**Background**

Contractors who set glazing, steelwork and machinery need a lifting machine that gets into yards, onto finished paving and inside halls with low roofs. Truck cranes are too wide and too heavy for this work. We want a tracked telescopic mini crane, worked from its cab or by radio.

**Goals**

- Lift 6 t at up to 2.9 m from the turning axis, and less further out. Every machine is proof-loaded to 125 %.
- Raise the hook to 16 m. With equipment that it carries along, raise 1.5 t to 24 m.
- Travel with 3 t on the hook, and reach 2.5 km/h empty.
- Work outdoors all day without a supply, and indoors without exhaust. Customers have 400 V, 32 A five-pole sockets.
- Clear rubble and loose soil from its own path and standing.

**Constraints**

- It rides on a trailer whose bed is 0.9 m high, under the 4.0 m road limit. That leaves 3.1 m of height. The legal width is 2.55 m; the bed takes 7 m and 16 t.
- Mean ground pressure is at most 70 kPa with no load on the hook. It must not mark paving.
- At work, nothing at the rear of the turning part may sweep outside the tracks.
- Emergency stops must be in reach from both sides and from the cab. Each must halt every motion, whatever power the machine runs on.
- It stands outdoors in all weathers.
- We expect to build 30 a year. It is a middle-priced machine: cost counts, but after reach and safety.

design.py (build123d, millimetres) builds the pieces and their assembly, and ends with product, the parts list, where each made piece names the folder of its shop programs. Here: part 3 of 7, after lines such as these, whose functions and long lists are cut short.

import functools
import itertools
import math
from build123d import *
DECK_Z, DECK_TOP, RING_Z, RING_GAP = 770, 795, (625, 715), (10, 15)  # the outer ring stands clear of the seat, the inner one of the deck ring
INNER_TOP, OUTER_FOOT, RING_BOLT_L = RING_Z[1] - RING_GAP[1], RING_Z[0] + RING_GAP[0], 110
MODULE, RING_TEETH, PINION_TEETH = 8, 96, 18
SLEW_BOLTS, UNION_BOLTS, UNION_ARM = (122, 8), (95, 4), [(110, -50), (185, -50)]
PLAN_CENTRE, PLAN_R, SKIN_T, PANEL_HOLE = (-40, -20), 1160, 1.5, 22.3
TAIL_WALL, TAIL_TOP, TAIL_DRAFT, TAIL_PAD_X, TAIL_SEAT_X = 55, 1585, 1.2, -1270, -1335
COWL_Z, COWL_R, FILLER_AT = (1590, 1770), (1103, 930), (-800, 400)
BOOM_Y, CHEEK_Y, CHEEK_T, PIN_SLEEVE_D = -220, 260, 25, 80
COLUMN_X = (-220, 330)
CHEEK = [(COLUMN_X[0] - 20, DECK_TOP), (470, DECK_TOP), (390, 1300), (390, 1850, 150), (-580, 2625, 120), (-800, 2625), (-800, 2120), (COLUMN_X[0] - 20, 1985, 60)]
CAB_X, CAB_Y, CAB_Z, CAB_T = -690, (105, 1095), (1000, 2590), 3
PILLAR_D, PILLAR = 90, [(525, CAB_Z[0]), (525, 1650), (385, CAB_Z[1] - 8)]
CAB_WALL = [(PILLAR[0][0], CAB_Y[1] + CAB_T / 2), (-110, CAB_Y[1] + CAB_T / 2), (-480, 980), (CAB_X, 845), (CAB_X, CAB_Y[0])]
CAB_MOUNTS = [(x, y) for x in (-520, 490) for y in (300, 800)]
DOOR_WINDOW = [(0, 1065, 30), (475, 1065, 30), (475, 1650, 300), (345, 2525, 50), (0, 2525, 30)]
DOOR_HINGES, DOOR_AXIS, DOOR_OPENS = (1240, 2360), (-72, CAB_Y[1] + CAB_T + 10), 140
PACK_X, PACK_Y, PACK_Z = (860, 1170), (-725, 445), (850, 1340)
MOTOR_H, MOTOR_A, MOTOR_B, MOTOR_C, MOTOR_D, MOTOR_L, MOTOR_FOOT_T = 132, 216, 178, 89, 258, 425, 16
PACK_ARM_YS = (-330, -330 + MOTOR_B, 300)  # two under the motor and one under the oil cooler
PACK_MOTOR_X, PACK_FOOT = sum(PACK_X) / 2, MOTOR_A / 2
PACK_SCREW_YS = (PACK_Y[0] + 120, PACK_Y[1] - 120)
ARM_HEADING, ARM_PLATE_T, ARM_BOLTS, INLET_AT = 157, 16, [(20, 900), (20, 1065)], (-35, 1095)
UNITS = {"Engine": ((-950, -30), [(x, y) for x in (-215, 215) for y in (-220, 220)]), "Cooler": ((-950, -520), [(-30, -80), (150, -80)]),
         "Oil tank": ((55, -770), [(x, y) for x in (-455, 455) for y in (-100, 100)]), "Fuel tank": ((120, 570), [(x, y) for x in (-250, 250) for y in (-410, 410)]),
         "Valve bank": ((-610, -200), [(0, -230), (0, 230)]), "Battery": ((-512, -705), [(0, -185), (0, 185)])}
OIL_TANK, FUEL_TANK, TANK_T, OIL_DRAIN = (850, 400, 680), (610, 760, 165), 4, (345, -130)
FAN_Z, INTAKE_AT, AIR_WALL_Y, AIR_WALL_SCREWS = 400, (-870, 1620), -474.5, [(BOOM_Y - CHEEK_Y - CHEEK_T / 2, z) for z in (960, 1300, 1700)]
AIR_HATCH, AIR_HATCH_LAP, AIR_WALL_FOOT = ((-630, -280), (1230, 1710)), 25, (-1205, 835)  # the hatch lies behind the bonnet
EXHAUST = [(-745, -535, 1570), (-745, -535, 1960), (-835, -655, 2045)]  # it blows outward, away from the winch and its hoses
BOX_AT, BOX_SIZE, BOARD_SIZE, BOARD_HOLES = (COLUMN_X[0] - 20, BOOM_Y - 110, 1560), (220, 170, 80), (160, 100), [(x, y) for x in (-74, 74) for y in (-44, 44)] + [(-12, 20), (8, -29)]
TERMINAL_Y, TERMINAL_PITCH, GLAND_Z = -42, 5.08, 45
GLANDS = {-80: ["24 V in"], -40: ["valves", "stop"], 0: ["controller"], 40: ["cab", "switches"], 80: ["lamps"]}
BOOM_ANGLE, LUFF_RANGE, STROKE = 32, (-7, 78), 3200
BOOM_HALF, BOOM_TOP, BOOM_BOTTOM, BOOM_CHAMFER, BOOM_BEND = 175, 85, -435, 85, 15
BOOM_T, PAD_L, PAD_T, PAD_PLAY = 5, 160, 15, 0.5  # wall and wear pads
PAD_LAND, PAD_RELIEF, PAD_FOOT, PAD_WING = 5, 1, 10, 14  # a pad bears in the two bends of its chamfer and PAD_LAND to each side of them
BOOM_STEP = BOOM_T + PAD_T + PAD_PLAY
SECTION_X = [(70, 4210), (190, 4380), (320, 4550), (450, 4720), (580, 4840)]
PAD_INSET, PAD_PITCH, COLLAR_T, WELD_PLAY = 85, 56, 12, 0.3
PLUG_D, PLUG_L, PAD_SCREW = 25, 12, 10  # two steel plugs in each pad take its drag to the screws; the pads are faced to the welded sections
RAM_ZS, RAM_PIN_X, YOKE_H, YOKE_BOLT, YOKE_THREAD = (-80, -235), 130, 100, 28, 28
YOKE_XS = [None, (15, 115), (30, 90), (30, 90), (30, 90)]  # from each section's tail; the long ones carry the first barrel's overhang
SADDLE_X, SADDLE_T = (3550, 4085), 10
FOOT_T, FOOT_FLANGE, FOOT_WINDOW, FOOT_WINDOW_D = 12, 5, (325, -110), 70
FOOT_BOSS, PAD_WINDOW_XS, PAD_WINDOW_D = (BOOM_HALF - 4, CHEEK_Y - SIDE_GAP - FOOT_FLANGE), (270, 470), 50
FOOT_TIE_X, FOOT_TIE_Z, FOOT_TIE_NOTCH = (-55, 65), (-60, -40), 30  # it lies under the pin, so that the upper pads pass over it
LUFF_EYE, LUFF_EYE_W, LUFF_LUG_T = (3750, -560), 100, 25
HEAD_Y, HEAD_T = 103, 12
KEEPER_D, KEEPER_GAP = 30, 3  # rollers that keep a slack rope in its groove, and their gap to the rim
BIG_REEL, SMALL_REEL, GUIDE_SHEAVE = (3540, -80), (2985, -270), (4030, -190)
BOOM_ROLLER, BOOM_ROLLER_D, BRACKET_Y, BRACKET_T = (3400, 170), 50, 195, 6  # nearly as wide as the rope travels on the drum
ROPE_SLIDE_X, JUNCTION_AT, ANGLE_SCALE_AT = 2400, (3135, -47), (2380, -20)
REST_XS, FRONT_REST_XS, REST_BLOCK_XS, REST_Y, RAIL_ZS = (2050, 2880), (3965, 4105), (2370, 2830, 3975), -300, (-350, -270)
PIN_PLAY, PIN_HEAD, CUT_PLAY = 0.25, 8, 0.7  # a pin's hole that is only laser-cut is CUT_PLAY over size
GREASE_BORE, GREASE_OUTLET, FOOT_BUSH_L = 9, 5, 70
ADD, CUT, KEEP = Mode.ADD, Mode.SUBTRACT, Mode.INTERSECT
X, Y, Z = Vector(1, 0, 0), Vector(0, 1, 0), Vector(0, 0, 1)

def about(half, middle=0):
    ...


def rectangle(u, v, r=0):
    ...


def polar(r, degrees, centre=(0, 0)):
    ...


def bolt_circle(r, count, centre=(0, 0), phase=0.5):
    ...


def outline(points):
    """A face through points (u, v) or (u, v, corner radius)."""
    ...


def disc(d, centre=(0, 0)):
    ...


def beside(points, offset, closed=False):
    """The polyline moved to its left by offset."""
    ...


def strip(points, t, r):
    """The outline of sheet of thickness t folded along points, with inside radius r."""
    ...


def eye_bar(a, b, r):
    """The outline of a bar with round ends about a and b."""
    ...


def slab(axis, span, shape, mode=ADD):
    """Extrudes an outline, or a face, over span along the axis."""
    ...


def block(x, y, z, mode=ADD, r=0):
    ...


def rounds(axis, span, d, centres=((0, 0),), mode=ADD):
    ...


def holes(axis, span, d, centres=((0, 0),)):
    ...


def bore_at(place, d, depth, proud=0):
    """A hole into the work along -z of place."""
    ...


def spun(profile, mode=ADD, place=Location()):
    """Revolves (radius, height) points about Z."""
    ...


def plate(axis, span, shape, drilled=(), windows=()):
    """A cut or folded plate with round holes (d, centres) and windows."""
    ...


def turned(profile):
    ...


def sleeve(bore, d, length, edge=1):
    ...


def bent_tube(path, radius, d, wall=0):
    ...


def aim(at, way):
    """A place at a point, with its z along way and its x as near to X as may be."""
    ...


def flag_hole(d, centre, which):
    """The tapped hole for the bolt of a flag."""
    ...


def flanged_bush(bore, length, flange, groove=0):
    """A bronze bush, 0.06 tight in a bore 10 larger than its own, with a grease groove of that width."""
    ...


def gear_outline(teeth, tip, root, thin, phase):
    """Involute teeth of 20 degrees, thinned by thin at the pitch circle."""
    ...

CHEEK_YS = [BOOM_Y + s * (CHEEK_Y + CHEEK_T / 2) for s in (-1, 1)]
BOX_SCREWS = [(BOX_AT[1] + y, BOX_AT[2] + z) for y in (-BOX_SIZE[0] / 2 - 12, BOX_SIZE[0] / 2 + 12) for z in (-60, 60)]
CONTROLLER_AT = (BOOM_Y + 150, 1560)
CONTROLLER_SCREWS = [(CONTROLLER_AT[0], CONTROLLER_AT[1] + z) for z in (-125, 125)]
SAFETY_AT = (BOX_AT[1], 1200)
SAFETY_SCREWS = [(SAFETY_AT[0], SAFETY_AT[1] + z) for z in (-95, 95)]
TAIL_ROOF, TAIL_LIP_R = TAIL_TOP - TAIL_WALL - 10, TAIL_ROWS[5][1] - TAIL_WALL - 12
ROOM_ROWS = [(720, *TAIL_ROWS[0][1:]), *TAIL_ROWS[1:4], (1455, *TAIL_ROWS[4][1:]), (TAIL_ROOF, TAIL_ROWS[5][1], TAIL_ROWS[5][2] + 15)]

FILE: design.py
def bay_line(gap):
    """The inside of tail and cowl in the air wall's plane, from the deck upward, moved inward by gap."""
    at = lambda r, z: (PLAN_CENTRE[0] - math.sqrt(r ** 2 - (AIR_WALL_Y - 5 - PLAN_CENTRE[1]) ** 2), z)
    rows = [at(bulge - TAIL_WALL, z) for z, _, bulge in ROOM_ROWS]
    foot = (rows[0][0] + (rows[1][0] - rows[0][0]) * (DECK_TOP - rows[0][1]) / (rows[1][1] - rows[0][1]), DECK_TOP)
    line = beside([foot, *rows[1:], at(TAIL_LIP_R, TAIL_ROOF), at(TAIL_LIP_R, 1652), at(COWL_R[1], COWL_Z[1] - 5)], -gap)
    return [(line[0][0], DECK_TOP), *line[1:]]


AIR_HATCH_SCREWS = [(x, z) for x in (AIR_HATCH[0][0] - 12, AIR_HATCH[0][1] + 12) for z in (AIR_HATCH[1][0] + 60, AIR_HATCH[1][1] - 60)]


def make_air_wall():
    """Parts the cool air, which comes in by the hood's three grilles, from the engine bay, all round the cooler. Its ways for hoses are closed with brush strip."""
    x, rim = COLUMN_X[0] - 20, bay_line(12)
    shape = [(x, DECK_TOP), (x, 1762), (rim[-1][0] + 6, 1762), *rim[-2::-1], (-1181, DECK_TOP), (-1181, 1437), (-785, 1437), (-785, 1575), (-705, 1575), (-705, DECK_TOP)]
    windows = [rectangle((-420, -270), (812, 935), 20), eye_bar((-540, 1130), (-430, 1130), 25), rectangle(*AIR_HATCH, 30)]
    with BuildPart() as part:
        slab("Z", (DECK_TOP, 1762), strip([(-1320, AIR_WALL_Y), (x - 1.5, AIR_WALL_Y), (x - 1.5, CHEEK_YS[0] - CHEEK_T / 2)], 3, 3))
        add(plate("Y", about(40, AIR_WALL_Y), shape, [(66, [INTAKE_AT]), (6.6, [AIR_WALL_FOOT, *AIR_HATCH_SCREWS])], windows), mode=KEEP)
        holes("X", (x - 3, x), 6.6, AIR_WALL_SCREWS)
    return part.part


def make_air_seal():
    """Closes the gap from the air wall to the raw casting and the cowl"""
    return plate("Y", (AIR_WALL_Y - 4.5, AIR_WALL_Y - 1.5), bay_line(1) + bay_line(31)[::-1])


def make_air_wall_lug():
    x, z = AIR_WALL_FOOT
    return plate("Y", (AIR_WALL_Y + 1.5, AIR_WALL_Y + 16.5), rectangle(about(18, x), (DECK_TOP, z + 18)), [(6, [AIR_WALL_FOOT])])


def make_air_hatch():
    """Opens the fuses, the controller, the safety relay and the valves' hand overrides to the bonnet"""
    return plate("Y", (AIR_WALL_Y - 3.5, AIR_WALL_Y - 1.5), beside(rectangle(*AIR_HATCH, 5), -AIR_HATCH_LAP, True), [(6.6, AIR_HATCH_SCREWS)])


def make_weld_nut():
    with BuildPart() as part:
        rounds("Z", (0, 1.5), 18.5)
        slab("Z", (1.5, 7), bolt_circle(10 / math.sqrt(3), 6))
        holes("Z", (0, 7), 6)
    return part.part


def make_valve_bank():
    with BuildPart() as part:
        block(about(70), about(250), (0, 12), r=8)
        for y in range(-180, 181, 45):
            block(about(60), about(21.5, y), (12, 150))
            rounds("Z", (150, 230), 36, [(0, y)])
            rounds("X", about(85), 26, [(y, 55), (y, 110)])
        rounds("Y", about(205), 16, [(-35, 80), (35, 80)])
        holes("Z", (0, 12), 13.5, UNITS["Valve bank"][1])
    return part.part


def make_battery():
    with BuildPart() as part:
        block(about(87), about(160), (0, 190), r=8)
        block(about(40), about(205), (0, 12), r=8)
        rounds("Z", (190, 208), 18, [(55, -125), (55, 125)])
        holes("Z", (0, 12), 13.5, UNITS["Battery"][1])
    return part.part


def tank_shell(size, ports=(), turn=Location()):
    """Two walls, folded; a tank has two. Each port is a line's diameter and its place, z outward."""
    (x, y, z), t = size, TANK_T
    with BuildPart() as part:
        add(turn * plate("Z", (8, z), strip([(-x / 2, (y - t) / 2), ((x - t) / 2, (y - t) / 2), ((x - t) / 2, t - y / 2)], t, 12)))
        for d, place in ports:
            bore_at(place, d + 12, t + 1, 1)
    return part.part


def tank_floor(name, size, drains=()):
    reach = [max(half + 8, *(abs(p[k]) + 20 for p in UNITS[name][1])) for k, half in enumerate((size[0] / 2, size[1] / 2))]
    return plate("Z", (0, 8), rectangle(about(reach[0]), about(reach[1]), 12), [(13.5, UNITS[name][1]), *drains])


def tank_lid(size, ports=()):
    return plate("Z", (size[2], size[2] + 5), rectangle(about(size[0] / 2 + 6), about(size[1] / 2 + 6), 15), ports)


SUCTION, PACK_SUCTION = (60, aim((-365, OIL_TANK[1] / 2, 55), Y)), (35, aim((OIL_TANK[0] / 2, 150, 45), X))  # the outsides of suction hoses DN 50 and DN 25
SIGHT_GLASS, OIL_FILLER, OIL_FILTER = (25, aim((-100, -OIL_TANK[1] / 2, 600), -Y)), (-15, -60), (-265, -10)
FUEL_FILL, FUEL_LINE, FUEL_BREATHER = ((d, aim((-FUEL_TANK[0] / 2, y, z), -X)) for d, y, z in ((50, 135, 120), (10, 70, 30), (10, 210, 145)))


def tank_gland(d):
    """Welded into a wall; its nut seals it on the line."""
    r = d / 2
    return turned([(r + 0.5, -10), (r + 5.8, -10), (r + 5.8, 0), (r + 12, 0), (r + 12, 4), (r + 8, 4), (r + 8, 12), (r + 0.5, 12)])


def make_suction_gland():
    return tank_gland(SUCTION[0])


def make_pack_gland():
    return tank_gland(PACK_SUCTION[0])


def make_fuel_gland():
    return tank_gland(FUEL_LINE[0])


def make_filler_gland():
    return tank_gland(FUEL_FILL[0])


def plugged_socket(d):
    with BuildPart() as part:
        spun([(0, -4), (d / 2 + 5.8, -4), (d / 2 + 5.8, 0), (d / 2 + 12, 0), (d / 2 + 12, 10), (0, 10)])
        slab("Z", (10, 20), bolt_circle(d / 2 + 6, 6))
    return part.part


def make_sight_glass():
    return plugged_socket(SIGHT_GLASS[0])


def make_drain_plug():
    return plugged_socket(20)


def make_oil_tank_wall():
    return tank_shell(OIL_TANK, [SIGHT_GLASS], Rot(0, 0, 180))


def make_oil_port_wall():
    return tank_shell(OIL_TANK, [SUCTION, PACK_SUCTION])


def make_oil_baffle():
    """The oil that comes back goes round its front end, and sheds its air, before it reaches the suction port."""
    return plate("Y", about(1.5, 90), rectangle((TANK_T + 0.5 - OIL_TANK[0] / 2, 275), (8, 308)))


def make_oil_tank_floor():
    return tank_floor("Oil tank", OIL_TANK, [(32, [OIL_DRAIN])])


def make_oil_tank_lid():
    return tank_lid(OIL_TANK, [(50, [OIL_FILLER]), (130, [OIL_FILTER])])


def make_fuel_tank_wall():
    return tank_shell(FUEL_TANK)


def make_fuel_port_wall():
    return tank_shell(FUEL_TANK, [FUEL_FILL, FUEL_LINE, FUEL_BREATHER], Rot(0, 0, 180))


def make_fuel_tank_floor():
    return tank_floor("Fuel tank", FUEL_TANK)


def make_fuel_tank_lid():
    return tank_lid(FUEL_TANK)


def make_filler_neck():
    return turned([(0, -20), (24.8, -20), (24.8, 0), (36, 0), (36, 8), (30, 8), (30, 25), (40, 25), (40, 55), (30, 62), (0, 62)])


def make_return_filter():
    return turned([(0, -560), (22, -560), (22, -300), (55, -300), (64.8, -20), (64.8, 0), (85, 0), (85, 12), (70, 12), (70, 60), (50, 72), (0, 72)])


def make_silencer():
    """Particulate filter on the exhaust manifold, in the engine's frame."""
    x, y, z = (a - b for a, b in zip(EXHAUST[0], (*UNITS["Engine"][0], DECK_TOP)))
    with BuildPart() as part:
        rounds("Y", (-340, 130), 150, [(165, 690)])
        block(about(30, 150), about(40), (580, 625))
        block(about(35, x), (y - 35, -300), (z - 85, z), r=20)
        rounds("Z", (z, z + 40), 55.5, [(x, y)])
    return part.part


def make_exhaust_clamp():
    """Band clamp that draws the pipe onto the silencer's stub"""
    with BuildPart() as part:
        rounds("Z", (0, 25), 64)
        block(about(12), (-46, -28), (0, 25), r=3)
        holes("Z", (0, 25), 60)
    return part.part


def make_exhaust_pipe():
    return bent_tube(*TUBES["Exhaust pipe"])


def make_slew_gearbox():
    with BuildPart() as part:
        spun([(35.05, INNER_TOP + 12), (99.5, INNER_TOP + 12), (99.5, DECK_TOP), (140, DECK_TOP), (140, DECK_TOP + 22), (100, DECK_TOP + 22), (100, 1040), (85, 1050), (85, 1120), (62, 1130), (62, 1260), (0, 1260), (0, 900.5), (45.5, 900.5), (45.5, 859.5), (35.05, 859.5)])
        block(about(50), about(40), (1260, 1320), r=6)
        holes("Z", (DECK_TOP, DECK_TOP + 22), 13.5, bolt_circle(*SLEW_BOLTS))
    return part.part


def make_slew_pinion():
    pitch = MODULE * PINION_TEETH / 2
    with BuildPart() as part:
        slab("Z", (RING_Z[0] + 4, INNER_TOP + 3), gear_outline(PINION_TEETH, pitch + MODULE, pitch - 1.25 * MODULE, 0.4, -90))
        spun([(0, INNER_TOP + 3), (35, INNER_TOP + 3), (35, 860), (45, 860), (45, 900), (0, 900)])
    return part.part


# ======== Electrics on the turret's back, each with +Z away from it
def make_relay_box():
    w, h, d = BOX_SIZE
    with BuildPart() as part:
        block(about(w / 2), about(h / 2), (0, d), r=10)
        block(about(w / 2 + 22), about(h / 2 - 10), (0, 4), r=6)
        block(about(w / 2 - 3), about(h / 2 - 3), (4, d), CUT, r=7)
        rounds("Z", (4, 14), 7, BOARD_HOLES)
        holes("Z", (5, 14), 3, BOARD_HOLES)
        rounds("Z", (4, d), 16, BOX_LID_SCREWS)
        holes("Z", (d - 20, d), 6, BOX_LID_SCREWS)
        holes("Z", (0, 4), 6.6, [(y - BOX_AT[1], z - BOX_AT[2]) for y, z in BOX_SCREWS])
        holes("Y", (-h / 2, -h / 2 + 3), 24, [(x, GLAND_Z) for x in GLANDS])
    return part.part


BOX_LID_SCREWS = [(s * (BOX_SIZE[0] / 2 - 9), t * (BOX_SIZE[1] / 2 - 9)) for s in (-1, 1) for t in (-1, 1)]


def make_relay_box_lid():
    w, h, d = BOX_SIZE
    return plate("Z", (d, d + 3), rectangle(about(w / 2), about(h / 2), 10), [(6.6, BOX_LID_SCREWS)])


def make_relay_board():
    return plate("Z", (0, 1.6), rectangle(about(BOARD_SIZE[0] / 2), about(BOARD_SIZE[1] / 2)), [(3.2, BOARD_HOLES)])


def make_controller():
    with BuildPart() as part:
        block(about(85), about(105), (0, 48), r=10)
        block(about(30), about(140), (0, 6), r=8)
        slab("Z", (42, 48), Sketch([outline(rectangle(about(4, x), (-50, 95))) for x in range(-64, 65, 16)]), CUT)
        block(about(60), (-95, -65), (48, 70), r=4)
        holes("Z", (0, 6), 6.6, [(0, z - CONTROLLER_AT[1]) for _, z in CONTROLLER_SCREWS])
    return part.part


def make_safety_relay():
    with BuildPart() as part:
        block(about(60), about(80), (0, 70), r=8)
        block(about(20), about(108), (0, 4), r=6)
        holes("Z", (0, 4), 6.6, [(0, z - SAFETY_AT[1]) for _, z in SAFETY_SCREWS])
    return part.part


# ======== Mains power pack
PACK_BOLTS = [(PACK_MOTOR_X + s * PACK_FOOT, y) for s in (-1, 1) for y in PACK_ARM_YS]
PACK_OUTLINE = [(PACK_X[0], PACK_Z[0]), (PACK_X[1], PACK_Z[0]), (PACK_X[1], PACK_Z[1] - 95), (PACK_X[1] - 65, PACK_Z[1]), (PACK_X[0], PACK_Z[1])]
PACK_WINDOW = [(885, 1115, 10), (1135, 1115, 10), (1135, 1235, 10), (1085, 1295, 10), (885, 1295, 10)]
PACK_TOP_SCREWS, PACK_FRONT_SCREWS = [(PACK_X[0] + 30, y) for y in PACK_SCREW_YS], [(y, PACK_Z[0] + 30) for y in PACK_SCREW_YS]
STARTER_SCREWS, EARTH_AT = [(y, z) for y in (-690, -440) for z in (1140, 1250)], (-380, 1080)
PACK_STOP = aim((940, -670, 1200), -Y)
PACK_SLANT = Plane(Vector(PACK_OUTLINE[2][0] + PACK_OUTLINE[3][0], sum(PACK_Y), PACK_OUTLINE[2][1] + PACK_OUTLINE[3][1]) / 2, x_dir=Y, z_dir=(95, 0, 65))
PACK_RECESS, VENT_D, VENT_PITCH, VENT_RINGS = rectangle(about(290), about(32), 12), 9, 12, 10


def make_pack_arm():
    return plate("Z", (DECK_TOP, PACK_Z[0]), rectangle((640, PACK_X[1] - 10), about(30)), [(11, [(PACK_MOTOR_X + s * PACK_FOOT, 0) for s in (-1, 1)])])


def make_earth_lock_washer():
    """Its teeth bite through the tray's paint; they are left undrawn"""
    return plate("X", (0, 1), disc(8), [(4.3, [(0, 0)])])


def make_earth_lug():
    """Crimped on the earth wire"""
    with BuildPart() as part:
        slab("X", (0, 1), eye_bar((0, 0), (-10, 0), 4.5))
        rounds("Y", (-19, -10), 6.5, [(3.5, 0)])
        holes("Y", (-19, -11), 4.2, [(3.5, 0)])
        holes("X", (0, 1), 4.3)
    return part.part


def make_pack_tray():
    x0, x1, z0, z1 = PACK_X[0] + 2, PACK_X[1] - 4, PACK_Z[0] + 2, PACK_Z[1] - 4
    with BuildPart() as part:
        slab("Y", (PACK_Y[0] + 3, PACK_Y[1] - 3), strip([(x0 + 45, z1), (x0, z1), (x0, z0), (x1, z0), (x1, z0 + 45)], 4, 4))
        holes("Z", (PACK_Z[0], PACK_Z[0] + 4), 12, PACK_BOLTS)
        holes("Z", (z1 - 2, z1 + 2), 4, PACK_TOP_SCREWS)
        holes("X", (x1 - 2, x1 + 2), 4, PACK_FRONT_SCREWS)
        holes("X", (x0 - 2, x0 + 2), 4, STARTER_SCREWS + [EARTH_AT])
        holes("X", (x0 - 2, x0 + 2), 110, [(200, 1000), (-520, 1000)])
    return part.part


def make_pack_cover():
    with BuildPart() as part:
        slab("Y", (PACK_Y[0] + 2, PACK_Y[1] - 2), strip(beside(PACK_OUTLINE[1:], 1), 2, 10))
        holes("Z", (PACK_Z[1] - 2, PACK_Z[1]), 4.5, PACK_TOP_SCREWS)
        holes("X", (PACK_X[1] - 2, PACK_X[1]), 4.5, PACK_FRONT_SCREWS)
        block((1000, 1060), about(70, sum(PACK_Y) / 2), (PACK_Z[1] - 2, PACK_Z[1]), CUT, r=15)  # for the lifting hook
        extrude(PACK_SLANT * outline(PACK_RECESS), 5, both=True, mode=CUT)
    return part.part


def make_pack_recess():
    """The floor of the recess in the cover's slant, which is as deep as the sheet is thick"""
    return plate("Z", (-4, -2), beside(PACK_RECESS, -10, True))


def pack_end(windows):
    vent = [p for k in range(VENT_RINGS) for p in bolt_circle(VENT_PITCH * k, max(1, 6 * k), (PACK_MOTOR_X, PACK_Z[0] + 4 + MOTOR_H))]
    return plate("Y", about(1), [(*p, 12) for p in PACK_OUTLINE], [(VENT_D, vent)], windows)


def make_pack_right_end():
    return pack_end([PACK_WINDOW])


def make_pack_left_end():
    return pack_end([])


def make_pack_motor():
    """Motor with its tandem gear pump, with the origin on the tray. The first section works, and the second drives oil through the cooler."""
    flange, foot, axis = PACK_ARM_YS[1] + MOTOR_C, PACK_FOOT + 20, [(0, MOTOR_H)]
    with BuildPart() as part:
        rounds("Y", (flange - MOTOR_L + 125, flange), 240, axis)
        rounds("Y", (flange - MOTOR_L, flange - MOTOR_L + 125), MOTOR_D, axis)  # fan cowl
        rounds("Y", (flange, flange + 120), 200, axis)  # bell housing
        block(about(55), (flange + 120, flange + 280), about(55, MOTOR_H), r=12)
        block(about(40), (flange + 130, flange + 230), (MOTOR_H + 55, MOTOR_H + 115), r=5)  # unloader, relief and check valve
        block(about(60), (-290, -170), (MOTOR_H + 100, MOTOR_H + 188), r=8)  # terminal box
        for y in PACK_ARM_YS[:2]:
            slab("Y", about(22, y), [(-foot, 0), (foot, 0), (foot, MOTOR_FOOT_T), (80, MOTOR_FOOT_T), (60, 60), (-60, 60), (-80, MOTOR_FOOT_T), (-foot, MOTOR_FOOT_T)])
            holes("Z", (0, MOTOR_FOOT_T), 12, [(s * PACK_FOOT, y) for s in (-1, 1)])
    return part.part


def make_pack_cooler():
    """Its fan blows out by the vent in the pack's left end; its origin is on the tray"""
    y, axis = PACK_ARM_YS[2], [(0, MOTOR_H)]
    with BuildPart() as part:
        block(about(130), (y - 20, y + 135), (0, MOTOR_FOOT_T), r=6)
        block(about(130), (y + 75, y + 135), (MOTOR_FOOT_T, 270), r=6)
        rounds("Y", (y + 25, y + 75), 226, axis)
        rounds("Y", (y - 45, y + 25), 90, axis)
        slab("Y", (y + 130, y + 135), Sketch([outline(rectangle(about(105), about(9, z))) for z in range(45, 250, 28)]), CUT)
        holes("Z", (0, MOTOR_FOOT_T), 12, [(s * PACK_FOOT, y) for s in (-1, 1)])
    return part.part


def make_pack_starter():
    with BuildPart() as part:
        block((PACK_X[0] + 4, 1100), (-670, -460), (1120, 1270), r=8)
        block((PACK_X[0] + 4, PACK_X[0] + 8), (-705, -425), (1120, 1270))
        rounds("Y", (-700, -670), 40, [(1000, 1200), (1060, 1200)])
        bore_at(PACK_STOP, 22, 45)
        holes("X", (PACK_X[0] + 4, PACK_X[0] + 8), 4.5, STARTER_SCREWS)
    return part.part


# ======== Arm that carries the mains cable, x outward from the tail
ARM_POST, ARM_TWIST = (ARM_PLATE_T + 22.5, -110), 42
ARM_PATH = [(*polar(r, ARM_TWIST, ARM_POST), z) for r, z in ((0, 940), (0, 2400), (205, 2590), (410, 2400), (410, 1280), (345, 1170))]

STRUT_PATH = [(*polar(r, ARM_TWIST, ARM_POST), z) for r, z in ((28.5, 1700), (28.5, 1800), (205, 2400), (205, 2520))]
INLET_SCREWS = [(INLET_AT[0], INLET_AT[1] + z) for z in (150, 200)]


def make_arm_plate():
    return plate("X", (0, ARM_PLATE_T), rectangle((-135, 50), (870, 1330), 12), [(13.5, ARM_BOLTS), (9, INLET_SCREWS)])


def make_cable_arm():
    return bent_tube(*TUBES["Cable arm"])


def make_arm_strut():
    return bent_tube(*TUBES["Arm strut"])


def make_mains_inlet():
    with BuildPart() as part:
        spun([(0, 0), (30, 0), (30, 90), (44, 95), (44, 115), (40, 120), (40, 230), (20, 265), (0, 265)])
        block((-48, 0), about(25), (130, 220))
        holes("X", (-48, -16), 8, [(0, z - INLET_AT[1]) for _, z in INLET_SCREWS])
    return part.part


def make_arm_grommet():
    """The site's cable comes down the arm and leaves it here for the inlet"""
    return turned([(11, -3), (22, -3), (22, 0), (19.7, 0), (19.7, 18), (18.7, 20), (11, 20)])


def make_cable_bell():
    return turned([(22.38, -30), (30, -30), (48, 0), (48, 100), (40, 100), (19.5, 30), (19.5, 0), (22.38, 0)])


# ======== Cab
def pillar_line(offset):
    """The front of the cab from the side, offset forward from the pillars' centre line."""
    return beside(PILLAR, -offset)


def cab_plan(x):
    return [(x, CAB_Y[0] - CAB_T, 48), (x, CAB_Y[1] + CAB_T, 48), *((u, v, 60) for u, v in beside(CAB_WALL, -CAB_T / 2)[1:4]), (CAB_X - CAB_T / 2, CAB_Y[0] - CAB_T)]


def facet(k, z=0):
    """The plane of the cab wall's kth flat: x along it toward the front, y up, z into the cab from its outer face."""
    a, b = (Vector(*p, z) for p in beside(CAB_WALL, -CAB_T / 2)[k:k + 2])
    return Plane(b, x_dir=a - b, z_dir=(a - b).cross(Z))


SIDE_WINDOW = [(35, 1760, 30), (345, 1665, 30), (345, 2528, 30), (35, 2528, 30)]
REAR_WINDOW = rectangle((110, 680), (1800, 2525), 40)
RIGHT_WINDOW = [(-560, 1560, 40), (450, 1420, 40), (470, 1650, 300), (345, 2530, 40), (-560, 2530, 40)]
ROOF_WINDOW = rectangle((-120, 300), (260, 900), 50)
FRONT_WINDOWS = [rectangle(about(385), (110, 590), 40), rectangle(about(385), (50, 870), 40)]
WIPER_AT, LATCH_AT, LAMP_AT = (150, 906), (390, 1470), (626, -67, 1740)
DOOR_Y, SASH_Z, DOOR_BUFFER_AT = CAB_Y[1] + CAB_T + 0.3, 2110, (150, 1435)
HINGE_LEAF_SCREWS = [(-19, z) for z in (-58, 58)]
DOOR_HINGE_SCREWS = [(DOOR_AXIS[0] + x, hinge + z) for hinge in DOOR_HINGES for x, z in HINGE_LEAF_SCREWS]
# The lock's sizes count from its spindle on the door's inner face: its case, its bolt, the bolt's lever and its throw
LOCK_CASE, LOCK_BOLT, LOCK_LEVER, LOCK_THROW, LOCK_SCREWS = ((-45, 68), (-44, -6)), ((10, 88), (-39, -24)), (25, 40), 14, [(0, z) for z in (-22, 22)]
HAMMER_AT, HAMMER_SCREWS = (150, 2250), [(0, y) for y in (-30, 30)]  # it breaks the rear window, the second way out
RAIL_PATH = [(425, 45, 0), (425, 45, 85), (425, 680, 85), (425, 680, 0)]
MIRROR_PATH = [(425, 780, 0), (425, 780, 130), (600, 780, 130), (600, 540, 130)]
HOOD_MIRROR_AT, HOOD_MIRROR_PATH = (1310, -740), [(0, 0, 10), (0, 0, 70), (20, -260, 70), (20, -260, 240)]
CORNER_RAIL_PATH, REAR_LAMP_AT = [(75, 1800, CAB_T), (75, 1800, -60), (75, 2020, -60), (75, 2020, CAB_T)], (42, 2564)
SEAT_AT = (-190, 570)
SEAT_BOLTS = [(SEAT_AT[0] + x, SEAT_AT[1] + y) for x in (-190, 190) for y in (-150, 150)]
DISPLAY_AT, PEDAL_AT = (400, 270), (400, 600)
DISPLAY_BOLTS, PEDAL_BOLTS = [(0, -60), (0, 60)], [(-42, -57), (42, 57)]
FLOOR_BOLTS = SEAT_BOLTS + [(x + u, y + v) for (x, y), bolts in ((DISPLAY_AT, DISPLAY_BOLTS), (PEDAL_AT, PEDAL_BOLTS)) for u, v in bolts]
SILL_XS, SILL_Y = (CAB_X + CAB_T / 2 + 25, PILLAR[0][0] + PILLAR_D / 2 - 25), 530
SILL_BOLTS = [(x, SILL_Y + y) for x in SILL_XS for y in (-200, 0, 200)]


def front_plane(k):
    """The plane of the kth flat of the cab's front: x to the left, y up it, z outward from its outer face."""
    a, b = (Vector(x, sum(CAB_Y) / 2, z) for x, z in pillar_line(PILLAR_D / 2 + CAB_T)[k:k + 2])
    return Plane(a, x_dir=Y, z_dir=Y.cross(b - a))


def make_cab_floor():
    return plate("Z", (CAB_Z[0] - 8, CAB_Z[0]), cab_plan(PILLAR[0][0] + PILLAR_D / 2 + CAB_T), [(17.5, CAB_MOUNTS), (8, FLOOR_BOLTS), (13.5, SILL_BOLTS), (70, [(-560, 560)])])


def make_cab_sill():
    return plate("Z", (CAB_Z[0], CAB_Z[0] + 20), rectangle(about(25), about(240)), [(12, [(0, y - SILL_Y) for _, y in SILL_BOLTS[:3]])])


def make_cab_pillar():
    return bent_tube(*TUBES["Cab pillar"])


def make_cab_wall():
    with BuildPart() as part:
        slab("Z", CAB_Z, strip(CAB_WALL, CAB_T, 60 - CAB_T))
        slab("Y", (900, 1200), [(*PILLAR[1], 300), (PILLAR[2][0] - 1.2, CAB_Z[1]), (700, CAB_Z[1]), (700, CAB_Z[0]), PILLAR[0]], CUT)
        slab("Y", (1000, 1200), DOOR_OPENING, CUT)
        for k, window in ((1, SIDE_WINDOW), (3, REAR_WINDOW)):
            extrude(facet(k) * outline(window), 10, both=True, mode=CUT)
        for k, d, centres in ((3, PANEL_HOLE, [REAR_LAMP_AT]), (2, 16 + WELD_PLAY, [p[:2] for p in CORNER_RAIL_PATH[::3]]), (2, 4.5, [(HAMMER_AT[0] + u, HAMMER_AT[1] + v) for u, v in HAMMER_SCREWS]), (1, 9, [DOOR_BUFFER_AT])):
            extrude(facet(k) * Sketch([disc(d, centre) for centre in centres]), 10, both=True, mode=CUT)
        holes("Y", about(10, CAB_Y[1]), 6.6, DOOR_HINGE_SCREWS)
    return part.part


DOOR_OPENING = beside(DOOR_WINDOW, -22, True)


def make_cab_right_wall():
    return plate("Y", (CAB_Y[0] - CAB_T, CAB_Y[0]), [(CAB_X - CAB_T / 2, CAB_Z[0]), PILLAR[0], (*PILLAR[1], 300), (PILLAR[2][0] - 1.2, CAB_Z[1]), (CAB_X - CAB_T / 2, CAB_Z[1])], windows=[RIGHT_WINDOW])


def make_window_guard():
    bars = [rectangle((x, x + 72), (z, z + 72)) for x in range(-520, 320, 78) for z in range(1640, 2480, 78)]
    with BuildPart() as part:
        slab("Y", (CAB_Y[0], CAB_Y[0] + 3), rectangle((-580, 345), (1620, 2550), 10))
        slab("Y", (CAB_Y[0], CAB_Y[0] + 3), Sketch([outline(bar) for bar in bars]), CUT)
    return part.part


def make_cab_front():
    with BuildPart() as part:
        slab("Y", about((CAB_Y[1] - CAB_Y[0] - PILLAR_D) / 2, sum(CAB_Y) / 2), strip(pillar_line((PILLAR_D + CAB_T) / 2), CAB_T, 300 + PILLAR_D / 2))
        for k, window in enumerate(FRONT_WINDOWS):
            extrude(front_plane(k) * outline(window), 10, both=True, mode=CUT)
        bore_at(front_plane(1).location * Pos(*WIPER_AT), PANEL_HOLE, CAB_T)
    return part.part


def make_cab_roof():
    return plate("Z", (CAB_Z[1], CAB_Z[1] + 20), beside(cab_plan(PILLAR[2][0] + 62), -6, True), [(12, [BEACON_AT]), (8, [AERIAL_AT])], [ROOF_WINDOW])


BEACON_AT, AERIAL_AT = (-650, 790), (-500, 300)


def make_door():
    shape = [(-58, 1020, 15), (520, 1020, 15), (520, 1650, 300), (385, 2562, 40), (-58, 2562, 15)]
    (x, z), span = LATCH_AT, (DOOR_Y, DOOR_Y + 4)
    with BuildPart() as part:
        add(plate("Y", span, shape, windows=[DOOR_WINDOW]))
        slab("Y", span, [(505, z - 62), (505, z + 62), (x - 75, z + 62, 60), (x - 75, z - 62, 60)])  # carries the lock
        holes("Y", span, PANEL_HOLE, [LATCH_AT])
        holes("Y", span, 9, [(x + u, z + v) for u, v in LOCK_SCREWS])
    return part.part


def make_door_handle():
    """The ring with the push button, outside the door; its spindle works the lock."""
    with BuildPart() as part:
        spun([(0, -4), (10, -4), (10, 0), (58, 0), (58, 14, 5), (44, 14, 4), (42, 10), (28, 10), (28, 16, 4), (0, 16)], place=aim((0, 4, 0), Y))
        holes("Y", (4, 13), 8, LOCK_SCREWS)
    return part.part


def make_door_lock():
    """The case inside the door, which is also its pull. Its spring is left undrawn"""
    (x, y), (along, across) = LOCK_CASE, LOCK_BOLT
    with BuildPart() as part:
        slab("Y", y, rectangle(x, about(40), 12))
        rounds("Y", (y[1], 0), 64)
        block((along[0] - LOCK_THROW - 1, x[1]), (across[0] - 0.1, across[1] + 0.1), about(12.1), CUT)
        block((LOCK_LEVER[0] - LOCK_THROW, LOCK_LEVER[1]), (y[0], across[0]), about(12.1), CUT)
        holes("Y", (y[0], 0), 9, LOCK_SCREWS)
    return part.part


def make_door_bolt():
    """It slams shut on its bevel, and the driver draws it back by its lever."""
    (back, tip), (inner, outer), (near, far) = *LOCK_BOLT, LOCK_LEVER
    return plate("Z", about(12), [(back, outer), (back, inner), (near, inner), (near, inner - 45, 6), (far, inner - 45, 6), (far, inner), (tip - LOCK_THROW, inner), (tip, outer - 1), (tip, outer)])


def make_door_striker():
    """On the pillar, outside the bolt's tip"""
    x, y = LATCH_AT[0] + LOCK_BOLT[0][1] - LOCK_THROW + 2, DOOR_Y + LOCK_BOLT[1][1] + 0.5
    with BuildPart() as part:
        block((x, PILLAR[0][0] - 15), (y, y + 15), about(6, LATCH_AT[1]))
        holes("Z", about(6, LATCH_AT[1]), PILLAR_D, [(PILLAR[0][0], CAB_Y[1] - PILLAR_D / 2)])
    return part.part


def make_escape_hammer():
    """In its holder."""
    with BuildPart() as part:
        block(about(20), about(45), (0, 12), r=6)
        block(about(11), (-95, 60), (12, 30), r=8)
        spun([(0, -38), (9, -24), (9, 24), (0, 38)], place=aim((0, 62, 21), X))
        holes("Z", (0, 9), 4, HAMMER_SCREWS)
    return part.part


def make_sash_bar():
    """Across the side window. The sash that slides under it is drawn as one pane"""
    return plate("Z", (-3, 0), rectangle((SIDE_WINDOW[0][0] - 14, SIDE_WINDOW[1][0] + 14), about(7.5, SASH_Z)))


def pane(window, lap=14):
    return plate("Z", (0, 5), beside(outline_ccw(window), -lap, True))


def make_door_glass():
    with BuildPart() as part:
        add(pane(DOOR_WINDOW))
        holes("Z", (0, 5), 70, [LATCH_AT])
    return part.part


def make_side_glass():
    return pane(SIDE_WINDOW)


def make_rear_glass():
    return pane(REAR_WINDOW)


def make_right_glass():
    return pane(RIGHT_WINDOW)


def make_roof_glass():
    return pane(ROOF_WINDOW)


def make_lower_screen():
    return pane(FRONT_WINDOWS[0])


def make_windscreen():
    return pane(FRONT_WINDOWS[1])


def outline_ccw(points):
    return points if sum(a[0] * b[1] - a[1] * b[0] for a, b in zip(points, [*points[1:], points[0]])) > 0 else points[::-1]


def make_hinge_pin():
    """The half on the cab, with the post on which the open door stops."""
    post = [polar(math.hypot(x, y), DOOR_OPENS + math.degrees(math.atan2(y, x))) for x, y in ((11, -0.7), (26, -0.7), (26, 10), (11, 10))]
    with BuildPart() as part:
        rounds("Z", (-45, 0), 19.8)
        rounds("Z", (0, 35), 10)
        block((-28, 0), (-10, -5), (-45, 0))
        slab("Y", (-10, -5), rectangle((-28, -11), about(70), 5))
        holes("Y", (-10, -5), 6.6, HINGE_LEAF_SCREWS)
        slab("Z", (-45, -0.5), [(0, 0), *post[1:]])
        slab("Z", (-45, 20), post)
    return part.part


def make_hinge_socket():
    with BuildPart() as part:
        rounds("Z", (0.05, 45), 19.8)
        block((0, 45), (-5.7, -0.7), (0.05, 45))
        holes("Z", (0, 36), 10.1)
    return part.part


def make_cab_mount():
    low, high = DECK_TOP, CAB_Z[0] - 8
    with BuildPart() as part:
        spun([(0, low), (55, low), (55, low + 8), (45, low + 12), (45, high - 70), (52, high - 60), (52, high - 20), (40, high - 10), (40, high), (0, high)])
        holes("Z", (low, low + 45), 16)
        holes("Z", (high - 45, high), 16)
    return part.part


def make_seat():
    with BuildPart() as part:
        block(about(215), about(175), (0, 8), r=15)
        block(about(160), about(125), (8, 330), r=30)
        slab("Y", about(235), [(-230, 330, 20), (270, 330, 30), (285, 470, 50), (-130, 440, 40), (-215, 1020, 50), (-330, 1005, 50)])
        slab("Y", about(120), [(-300, 1000), (-245, 1000), (-240, 1220, 30), (-340, 1215, 30)])
        for s in (-1, 1):
            slab("Y", (s * 234, s * 340), [(-200, 380, 20), (300, 400, 20), (320, 560, 30), (-200, 620, 30)])
            spun([(0, 0), (35, 0), (14, 70), (14, 100), (24, 130), (24, 190, 15), (0, 190)], place=Pos(250, s * 290, 560))
        holes("Z", (0, 8), 9, [(x - SEAT_AT[0], y - SEAT_AT[1]) for x, y in SEAT_BOLTS])
    return part.part


def make_display():
    with BuildPart() as part:
        block(about(35), about(80), (0, 8), r=10)
        rounds("Z", (8, 760), 36)
        slab("Y", (-40, 200), [(-30, 740), (15, 740), (45, 930, 10), (0, 935, 10)])
        rounds("X", (-50, -15), 40, [(0, 700)])  # stop button
        holes("Z", (0, 8), 9, DISPLAY_BOLTS)
    return part.part


def make_pedals():
    with BuildPart() as part:
        block(about(60), about(130), (0, 8), r=10)
        block(about(50), about(35), (8, 70), r=8)
        for s in (-1, 1):
            slab("Y", (s * 80, s * 170), [(-90, 25), (90, 110), (85, 122), (-95, 37)])
            rounds("Z", (70, 660), 14, [(0, s * 20)])
            rounds("Z", (640, 720), 32, [(0, s * 20)])
        rounds("Y", about(100), 24, [(0, 62)])
        holes("Z", (0, 8), 9, PEDAL_BOLTS)
    return part.part


def make_beacon():
    with BuildPart() as part:
        spun([(0, -20), (6, -20), (6, 0), (20, 0), (20, 8), (0, 8)])
        block((-170, 20), about(18), (2, 8))
        spun([(0, 2), (42, 2), (42, 30), (38, 32), (36, 125, 18), (0, 125)], place=Pos(-165, 0, 0))
    return part.part


def make_aerial():
    return turned([(0, -18), (4, -18), (4, 0), (35, 0), (30, 25), (6, 35), (3, 110), (0, 110)])


def make_grab_rail():
    return bent_tube(*TUBES["Grab rail"])


def make_corner_rail():
    return bent_tube(*TUBES["Corner rail"])


def make_rear_lamp():
    return turned([(0, -16), (11, -16), (11, 0), (18, 0), (24, 12), (24, 36), (18, 40), (0, 42)])


def make_mirror_arm():
    return bent_tube(*TUBES["Mirror arm"])


def make_hood_mirror_arm():
    return bent_tube(*TUBES["Hood mirror arm"])


def make_mirror():
    with BuildPart() as part:
        slab("X", (-52, -14), rectangle(about(80), about(130), 35))
        block((-14, 18), about(18), about(25))
        holes("Z", about(25), 15.82)
    return part.part


def make_wiper():
    """Motor, arm and blade in one piece, parked"""
    with BuildPart() as part:
        rounds("Z", (0, 30), 36)
        rounds("Z", (-16, 0), 22)
        slab("Z", (20, 28), [(-8, 0), (8, 0), (-200, -330), (-212, -330)])
        slab("Z", (6, 22), [(-215, -560), (-203, -560), (-195, -120), (-207, -120)])
    return part.part


def make_lamp_bracket():
    x, y, z = LAMP_AT
    return plate("Z", (z - 20, z), [(CHEEK[2][0], CHEEK_YS[1] - 12), (CHEEK[2][0], CHEEK_YS[1] + 12), (520, CHEEK_YS[1] + 12, 40), (x + 45, y, 25), (x, y - 45, 25), (500, 15, 40)], [(12, [(x, y)])])


def make_tower_lamp():
    return turned([(0, -20), (6, -20), (6, 0), (28, 0), (28, 10), (12, 14), (12, 50), *(p for z in (50, 105, 160) for p in ((33, z), (33, z + 48), (30, z + 50), (30, z + 53))), (0, 213)])


# ======== Boom
def boom_outline(k, grow=0.0):
    """The outside of section k (0 is the base), counter-clockwise from the +y end of its bottom."""
    h, top, low, c = BOOM_HALF, BOOM_TOP, BOOM_BOTTOM, BOOM_CHAMFER
    half = [(h - c, low), (h, low + c), (h, top - c), (h - c, top)]
    return beside(half + [(-y, z) for y, z in half[::-1]], k * BOOM_STEP - grow, True)


def inside_half(k):
    return BOOM_HALF - k * BOOM_STEP - BOOM_T


def pad_places(k, x):
    """Places on the four chamfers of section k's outside, x along the boom and z outward."""
    corners = [Vector(x, y, z) for y, z in boom_outline(k)]
    return [Location(Plane((a + b) / 2, x_dir=X, z_dir=(b - a).cross(X))) for a, b in zip(corners[::2], corners[1::2])]


def rear_pads(k):
    """On section k's tail, screwed from inside it."""
    return pad_places(k, SECTION_X[k][0] + PAD_INSET) if k else []


def front_pads(k):
    """In section k's nose, screwed from outside it."""
    return [place * Pos(0, 0, PAD_PLAY) for place in pad_places(k + 1, SECTION_X[k][1] - PAD_INSET)] if k < 4 else []


def pad_backs(places, front):
    """The faces by which pads lie on the section that carries them, z into the pad."""
    return [place * Pos(0, 0, PAD_T) * Rot(180, 0, 0) for place in places] if front else places


def pad_screws(places, front=False):
    return [place * Pos(s * PAD_PITCH / 2, 0, -BOOM_T) * Rot(180, 0, 0) for place in pad_backs(places, front) for s in (-1, 1)]


def yoke_span(k):
    return [SECTION_X[k][0] + x for x in YOKE_XS[k]]


def yoke_bolts(k, z):
    back, front = yoke_span(k)
    return [(x, z + s * YOKE_BOLT) for x in ((back + 20, front - 20) if k == 1 else [(back + front) / 2]) for s in (-1, 1)]


JUNCTION_SCREWS, SCALE_SCREWS = [(-52, 0), (52, 0)], [polar(110, heading) for heading in (-88, -158)]
BOOM_SIDE_SCREWS = [(at[0] + x, at[1] + z) for at, screws in ((JUNCTION_AT, JUNCTION_SCREWS), (ANGLE_SCALE_AT, SCALE_SCREWS)) for x, z in screws]


def boom_half(k, side):
    """One of the two folded halves of a section, which are welded along top and bottom."""
    line = boom_outline(k, -BOOM_T / 2)[:4]
    path = [(side * y, z) for y, z in [(0, line[0][1]), *line, (0, line[3][1])]]
    wall = (side * 40, side * 200)
    with BuildPart() as part:
        slab("X", SECTION_X[k], strip(path, BOOM_T, BOOM_BEND))
        for seat in pad_screws(rear_pads(k)) + pad_screws(front_pads(k), True):
            if seat.position.Y * side > 0:
                bore_at(seat, PAD_SCREW + 0.5, BOOM_T + 1, 1)
        if k == 0:
            holes("Y", wall, 64, [(RAM_PIN_X, RAM_ZS[0])])
            holes("Y", wall, FOOT_WINDOW_D, [FOOT_WINDOW])
            for x in PAD_WINDOW_XS:
                bore_at(pad_places(0, x)[0 if side > 0 else 3], PAD_WINDOW_D, BOOM_T + 1, 1)
            if side > 0:
                holes("Y", wall, 4, BOOM_SIDE_SCREWS)
        else:
            holes("Y", wall, 21, [at for z in (RAM_ZS if k == 1 else RAM_ZS[1:]) for at in yoke_bolts(k, z)])
        for inner in range(k + 1, 5) if k > 1 else ():  # to reach the bolts of the sections inside
            slab("Y", wall, eye_bar(*yoke_bolts(inner, RAM_ZS[1]), 24), CUT)
    return part.part


def collar(k, ears=True):
    """A ring round section k, with eyes for the hose and the measuring cable."""
    with BuildPart() as part:
        slab("X", (0, COLLAR_T), [(*p, 25) for p in boom_outline(k, 20)])
        if ears:
            top, side = BOOM_TOP - k * BOOM_STEP, BOOM_HALF - k * BOOM_STEP
            slab("X", (0, COLLAR_T), eye_bar((side - 50, top - 50), (HOSE_EYE[0], HOSE_EYE[1]), 26))
            slab("X", (0, COLLAR_T), eye_bar((side, CABLE_EYE[1]), CABLE_EYE, 20))
            holes("X", (0, COLLAR_T), HOSE_EYE_D, [HOSE_EYE])
            holes("X", (0, COLLAR_T), 16, [CABLE_EYE])
        slab("X", (0, COLLAR_T), [(*p, BOOM_BEND + BOOM_T) for p in boom_outline(k, WELD_PLAY / 2)], CUT)
    return part.part


HOSE_EYE, HOSE_EYE_D, CABLE_EYE = (200, 100), 30, (225, -310)


def make_hose_guide():
    """A bell-mouthed bush in a collar's eye, which keeps the hose off the plate's edge."""
    r = HOSE_EYE_D / 2 - WELD_PLAY / 2
    return turned([(10, 0), (r, 0), (r, COLLAR_T), (25, COLLAR_T), (25, COLLAR_T + 30), (20, COLLAR_T + 30), (10, COLLAR_T + 12)])


def make_boom_1_right():
    return boom_half(0, -1)


def make_boom_1_left():
    return boom_half(0, 1)


def make_boom_2_right():
    return boom_half(1, -1)


def make_boom_2_left():
    return boom_half(1, 1)


def make_boom_3_right():
    return boom_half(2, -1)


def make_boom_3_left():
    return boom_half(2, 1)


def make_boom_4_right():
    return boom_half(3, -1)


def make_boom_4_left():
    return boom_half(3, 1)


def make_boom_5_right():
    return boom_half(4, -1)


def make_boom_5_left():
    return boom_half(4, 1)


def make_collar_1():
    return collar(0)


def make_collar_2():
    return collar(1)


def make_collar_3():
    return collar(2)


def make_collar_4():
    return collar(3)


def make_boom_band():
    return collar(0, False)


def pad_section(k):
    """A pad lies over the chamfer of section k and in that of the next larger one. It is relieved on both faces, so that the flats bear nothing."""
    lean, ramp = math.tan(math.radians(22.5)), 10 * PAD_RELIEF
    low = math.dist(*boom_outline(k)[:2]) / 2
    high, edge = low + (PAD_T + PAD_PLAY) * lean, low + PAD_WING
    under, over = low - (BOOM_BEND + BOOM_T) * lean - PAD_LAND, high - BOOM_BEND * lean - PAD_LAND
    half = [(under - ramp, PAD_RELIEF, 0), (under, 0, 0), (low, 0, BOOM_BEND + BOOM_T), (low + PAD_FOOT, -PAD_FOOT, 0), (edge, -PAD_FOOT, 0),
            (edge, PAD_T - edge + high, 0), (high, PAD_T, BOOM_BEND), (over, PAD_T, 0), (over - ramp, PAD_T - PAD_RELIEF, 0)]
    return half + [(-y, z, r) for y, z, r in half[::-1]]


def wear_pad(k):
    with BuildPart() as part:
        slab("X", about(PAD_L / 2), pad_section(k))
        holes("Z", (-PAD_FOOT, PAD_T), PLUG_D, [(x, 0) for x in about(PAD_PITCH / 2)])
    return part.part


def make_pad_plug():
    with BuildPart() as part:
        add(plug_blank())
        holes("Z", (0, PLUG_L), PAD_SCREW)
    return part.part


def plug_blank():
    r = PLUG_D / 2 + 0.1
    return turned([(0, 0), (r, 0), (r, PLUG_L - 1), (r - 0.7, PLUG_L), (0, PLUG_L)])


def make_wear_pad_2():
    return wear_pad(1)


def make_wear_pad_3():
    return wear_pad(2)


def make_wear_pad_4():
    return wear_pad(3)


def make_wear_pad_5():
    return wear_pad(4)


def make_foot_plate():
    return plate("Y", about(FOOT_T / 2), [(-75, 75, 70), (-75, -75, 70), (70, -335, 20), (620, -335, 20), (900, -160, 60), (900, -70, 30), (620, 0, 200), (150, 0, 100)], [(100 + WELD_PLAY, [(0, 0)]), (40 + CUT_PLAY, [(RAM_PIN_X, RAM_ZS[0])]), (FOOT_WINDOW_D, [FOOT_WINDOW])])


def make_foot_boss():
    return sleeve(70, 100, FOOT_BOSS[1] - FOOT_BOSS[0])


def make_foot_tie():
    """Joins the two foot bosses and keeps them in line under load, so that the bushes bear over their whole length"""
    (back, front), notch, boss = FOOT_TIE_X, FOOT_TIE_NOTCH, FOOT_BOSS[0]
    end = [(front, BOOM_HALF), (notch, BOOM_HALF), (notch, boss), (-notch, boss), (-notch, BOOM_HALF), (back, BOOM_HALF)]
    return plate("Z", FOOT_TIE_Z, end + [(x, -y) for x, y in end[::-1]])


def make_foot_bush():
    return flanged_bush(60, FOOT_BUSH_L, FOOT_FLANGE, 6)


def make_luff_saddle():
    """Spreads the cylinder's thrust from the lugs over the boom's bottom and chamfers."""
    (y, z), (side, up) = boom_outline(0, SADDLE_T / 2)[:2]
    end = (y + 0.8 * (side - y), z + 0.8 * (up - z))
    return plate("X", SADDLE_X, strip([(-end[0], end[1]), (-y, z), (y, z), end], SADDLE_T, BOOM_BEND + BOOM_T))


def make_luff_lug():
    (x, z), root = LUFF_EYE, BOOM_BOTTOM - SADDLE_T
    shape = [(x - 125, root), (x - 75, z - 78, 72), (x + 70, z - 78, 72), (x + 330, root - 50), (x + 330, root)]
    return plate("Y", about(LUFF_LUG_T / 2), shape, [(PIN_SLEEVE_D + WELD_PLAY, [LUFF_EYE]), flag_hole(60, LUFF_EYE, "luff eye"), (12, KEEPER_BOLTS)])


KEEPER_BOLTS = [(LUFF_EYE[0] + x, BOOM_BOTTOM - SADDLE_T - 32) for x in (200, 280)]


def make_hook_keeper():
    """A fork that takes the hook block for the road."""
    x = LUFF_EYE[0]
    return plate("Y", about(4), [(x + 170, -450, 10), (x + 170, -560, 30), (x + 260, -690, 40), (x + 560, -700, 15), (x + 560, -660, 15), (x + 340, -630, 25), (x + 340, -570, 25), (x + 430, -550, 10), (x + 400, -475, 10), (x + 320, -450, 10)], [(13.5, KEEPER_BOLTS)])


def make_rope_guide():
    with BuildPart() as part:
        slab("Y", about(55), strip([(3450, BOOM_TOP + 3), (3560, BOOM_TOP + 3), (3640, BOOM_TOP + 95), (4150, BOOM_TOP + 95)], 6, 8))
    return part.part


def make_rope_slide():
    """A slack rope lies on it."""
    low, high = BOOM_TOP + 2, BOOM_TOP + 48
    return plate("Y", about(70), strip([(-125, low), (-90, low), (-65, high), (65, high), (90, low), (125, low)], 4, 8))


def make_junction_box():
    with BuildPart() as part:
        slab("Y", (0, 45), rectangle(about(42), about(32), 6))
        slab("Y", (0, 3), rectangle(about(60), about(10), 5))
        holes("Y", (0, 3), 4.5, JUNCTION_SCREWS)
    return part.part


def make_angle_scale():
    """Its pendulum hangs plumb, and is drawn fixed"""
    with BuildPart() as part:
        rounds("Y", (0, 3), 380)
        slab("Y", (0, 3), [(8, 14, 12), polar(300, -75), polar(300, -123), polar(300, -171)], KEEP)
        slab("Y", (2.5, 3), Sketch([outline(eye_bar(polar(150, -90 - a), polar(175, -90 - a), 1.5)) for a in range(0, 71, 10)]), CUT)
        holes("Y", (0, 3), 4.5, SCALE_SCREWS)
        rounds("Y", (3, 12), 14, [(0, -4)])
        slab("Y", (8, 11), eye_bar((0, -4), polar(165, -90 - BOOM_ANGLE), 5))
    return part.part


def make_roller_bracket():
    y, z, foot = BRACKET_Y + BRACKET_T / 2, BOOM_ROLLER[1], BOOM_TOP + BRACKET_T / 2
    with BuildPart() as part:
        slab("X", about(40), strip([(-y, z + 40), (-y, foot), (y, foot), (y, z + 40)], BRACKET_T, 2 * BRACKET_T))
        slab("Y", about(2 * y), [(-40, BOOM_TOP), (40, BOOM_TOP), (40, z + 40, 30), (-40, z + 40, 30)], KEEP)
        holes("Y", about(2 * y), 20 + CUT_PLAY, [(0, z)])
    return part.part


NYLON_GROWTH, ACETAL_GROWTH = 0.01, 0.005  # wet and warm, against steel: the long rollers are acetal


def roller_length(gap, growth=NYLON_GROWTH):
    """A roller is cut to suit its welded gap, less what it grows."""
    return gap - math.ceil(2 * growth * gap + 0.5) / 2


def roller(d, gap, bore=20, growth=NYLON_GROWTH):
    """Plastic tube on a pin, between two plates."""
    return plate("Z", about(roller_length(gap, growth) / 2), disc(d), [(bore, [(0, 0)])])


def make_boom_roller():
    return roller(BOOM_ROLLER_D, 2 * BRACKET_Y, growth=ACETAL_GROWTH)


def make_head_keeper():
    return roller(KEEPER_D, 2 * HEAD_Y, growth=ACETAL_GROWTH)


def make_reel_boss():
    with BuildPart() as part:
        spun([(0, 0), (50, 0), (50, 44), (49, 45), (0, 45)])
        holes("Z", (8, 45), 16)
    return part.part


def reel(d, width, hub):
    r = d / 2
    with BuildPart() as part:
        spun([(8.75, 0), (r, 0), (r, 8), (r - 30, 12), (r - 30, width - 12), (r, width - 8), (r, width), (hub, width + 4), (hub - 8, width + 34), (22, width + 34), (22, 20), (8.75, 20)])
        holes("Z", (width + 30, width + 34), 10, bolt_circle(hub - 35, 6))
    return part.part


def make_hose_reel():
    return reel(570, 100, 110)


def make_cable_reel():
    return reel(430, 140, 80)


def make_guide_reel():
    return reel(230, 34, 70)


REEL_GUARD_PATH = [(GUIDE_SHEAVE[0] + x, BOOM_HALF + y, GUIDE_SHEAVE[1] + z) for x, y, z in ((-135, 8, 50), (-135, 8, 150), (-135, 135, 150), (-135, 135, -40), (145, 135, -40), (145, 135, 150), (145, 8, 150), (145, 8, 50))]
# Bent tubes and rods: corners, bend radius, diameter and wall.
TUBES = {"Exhaust pipe": (EXHAUST, 120, 60, 2), "Cable arm": (ARM_PATH, 130, 45, 3), "Arm strut": (STRUT_PATH, 60, 12), "Cab pillar": ([(x, 0, z) for x, z in PILLAR], 300, PILLAR_D, 4),
         "Grab rail": (RAIL_PATH, 45, 22, 2), "Corner rail": (CORNER_RAIL_PATH, 35, 16), "Mirror arm": (MIRROR_PATH, 35, 16), "Hood mirror arm": (HOOD_MIRROR_PATH, 35, 16), "Reel guard": (REEL_GUARD_PATH, 35, 16)}


def make_reel_guard():
    return bent_tube(*TUBES["Reel guard"])


def make_rest_arm():
    """It spans the boom's side from bend to bend."""
    low, high = RAIL_ZS
    return plate("X", about(10), [(-BOOM_HALF, -12), (-BOOM_HALF, -338), (REST_Y + 50, -440, 20), (REST_Y - 60, -440, 20), (REST_Y - 60, low), (REST_Y + 40, low), (REST_Y + 40, high), (REST_Y + 60, high)])
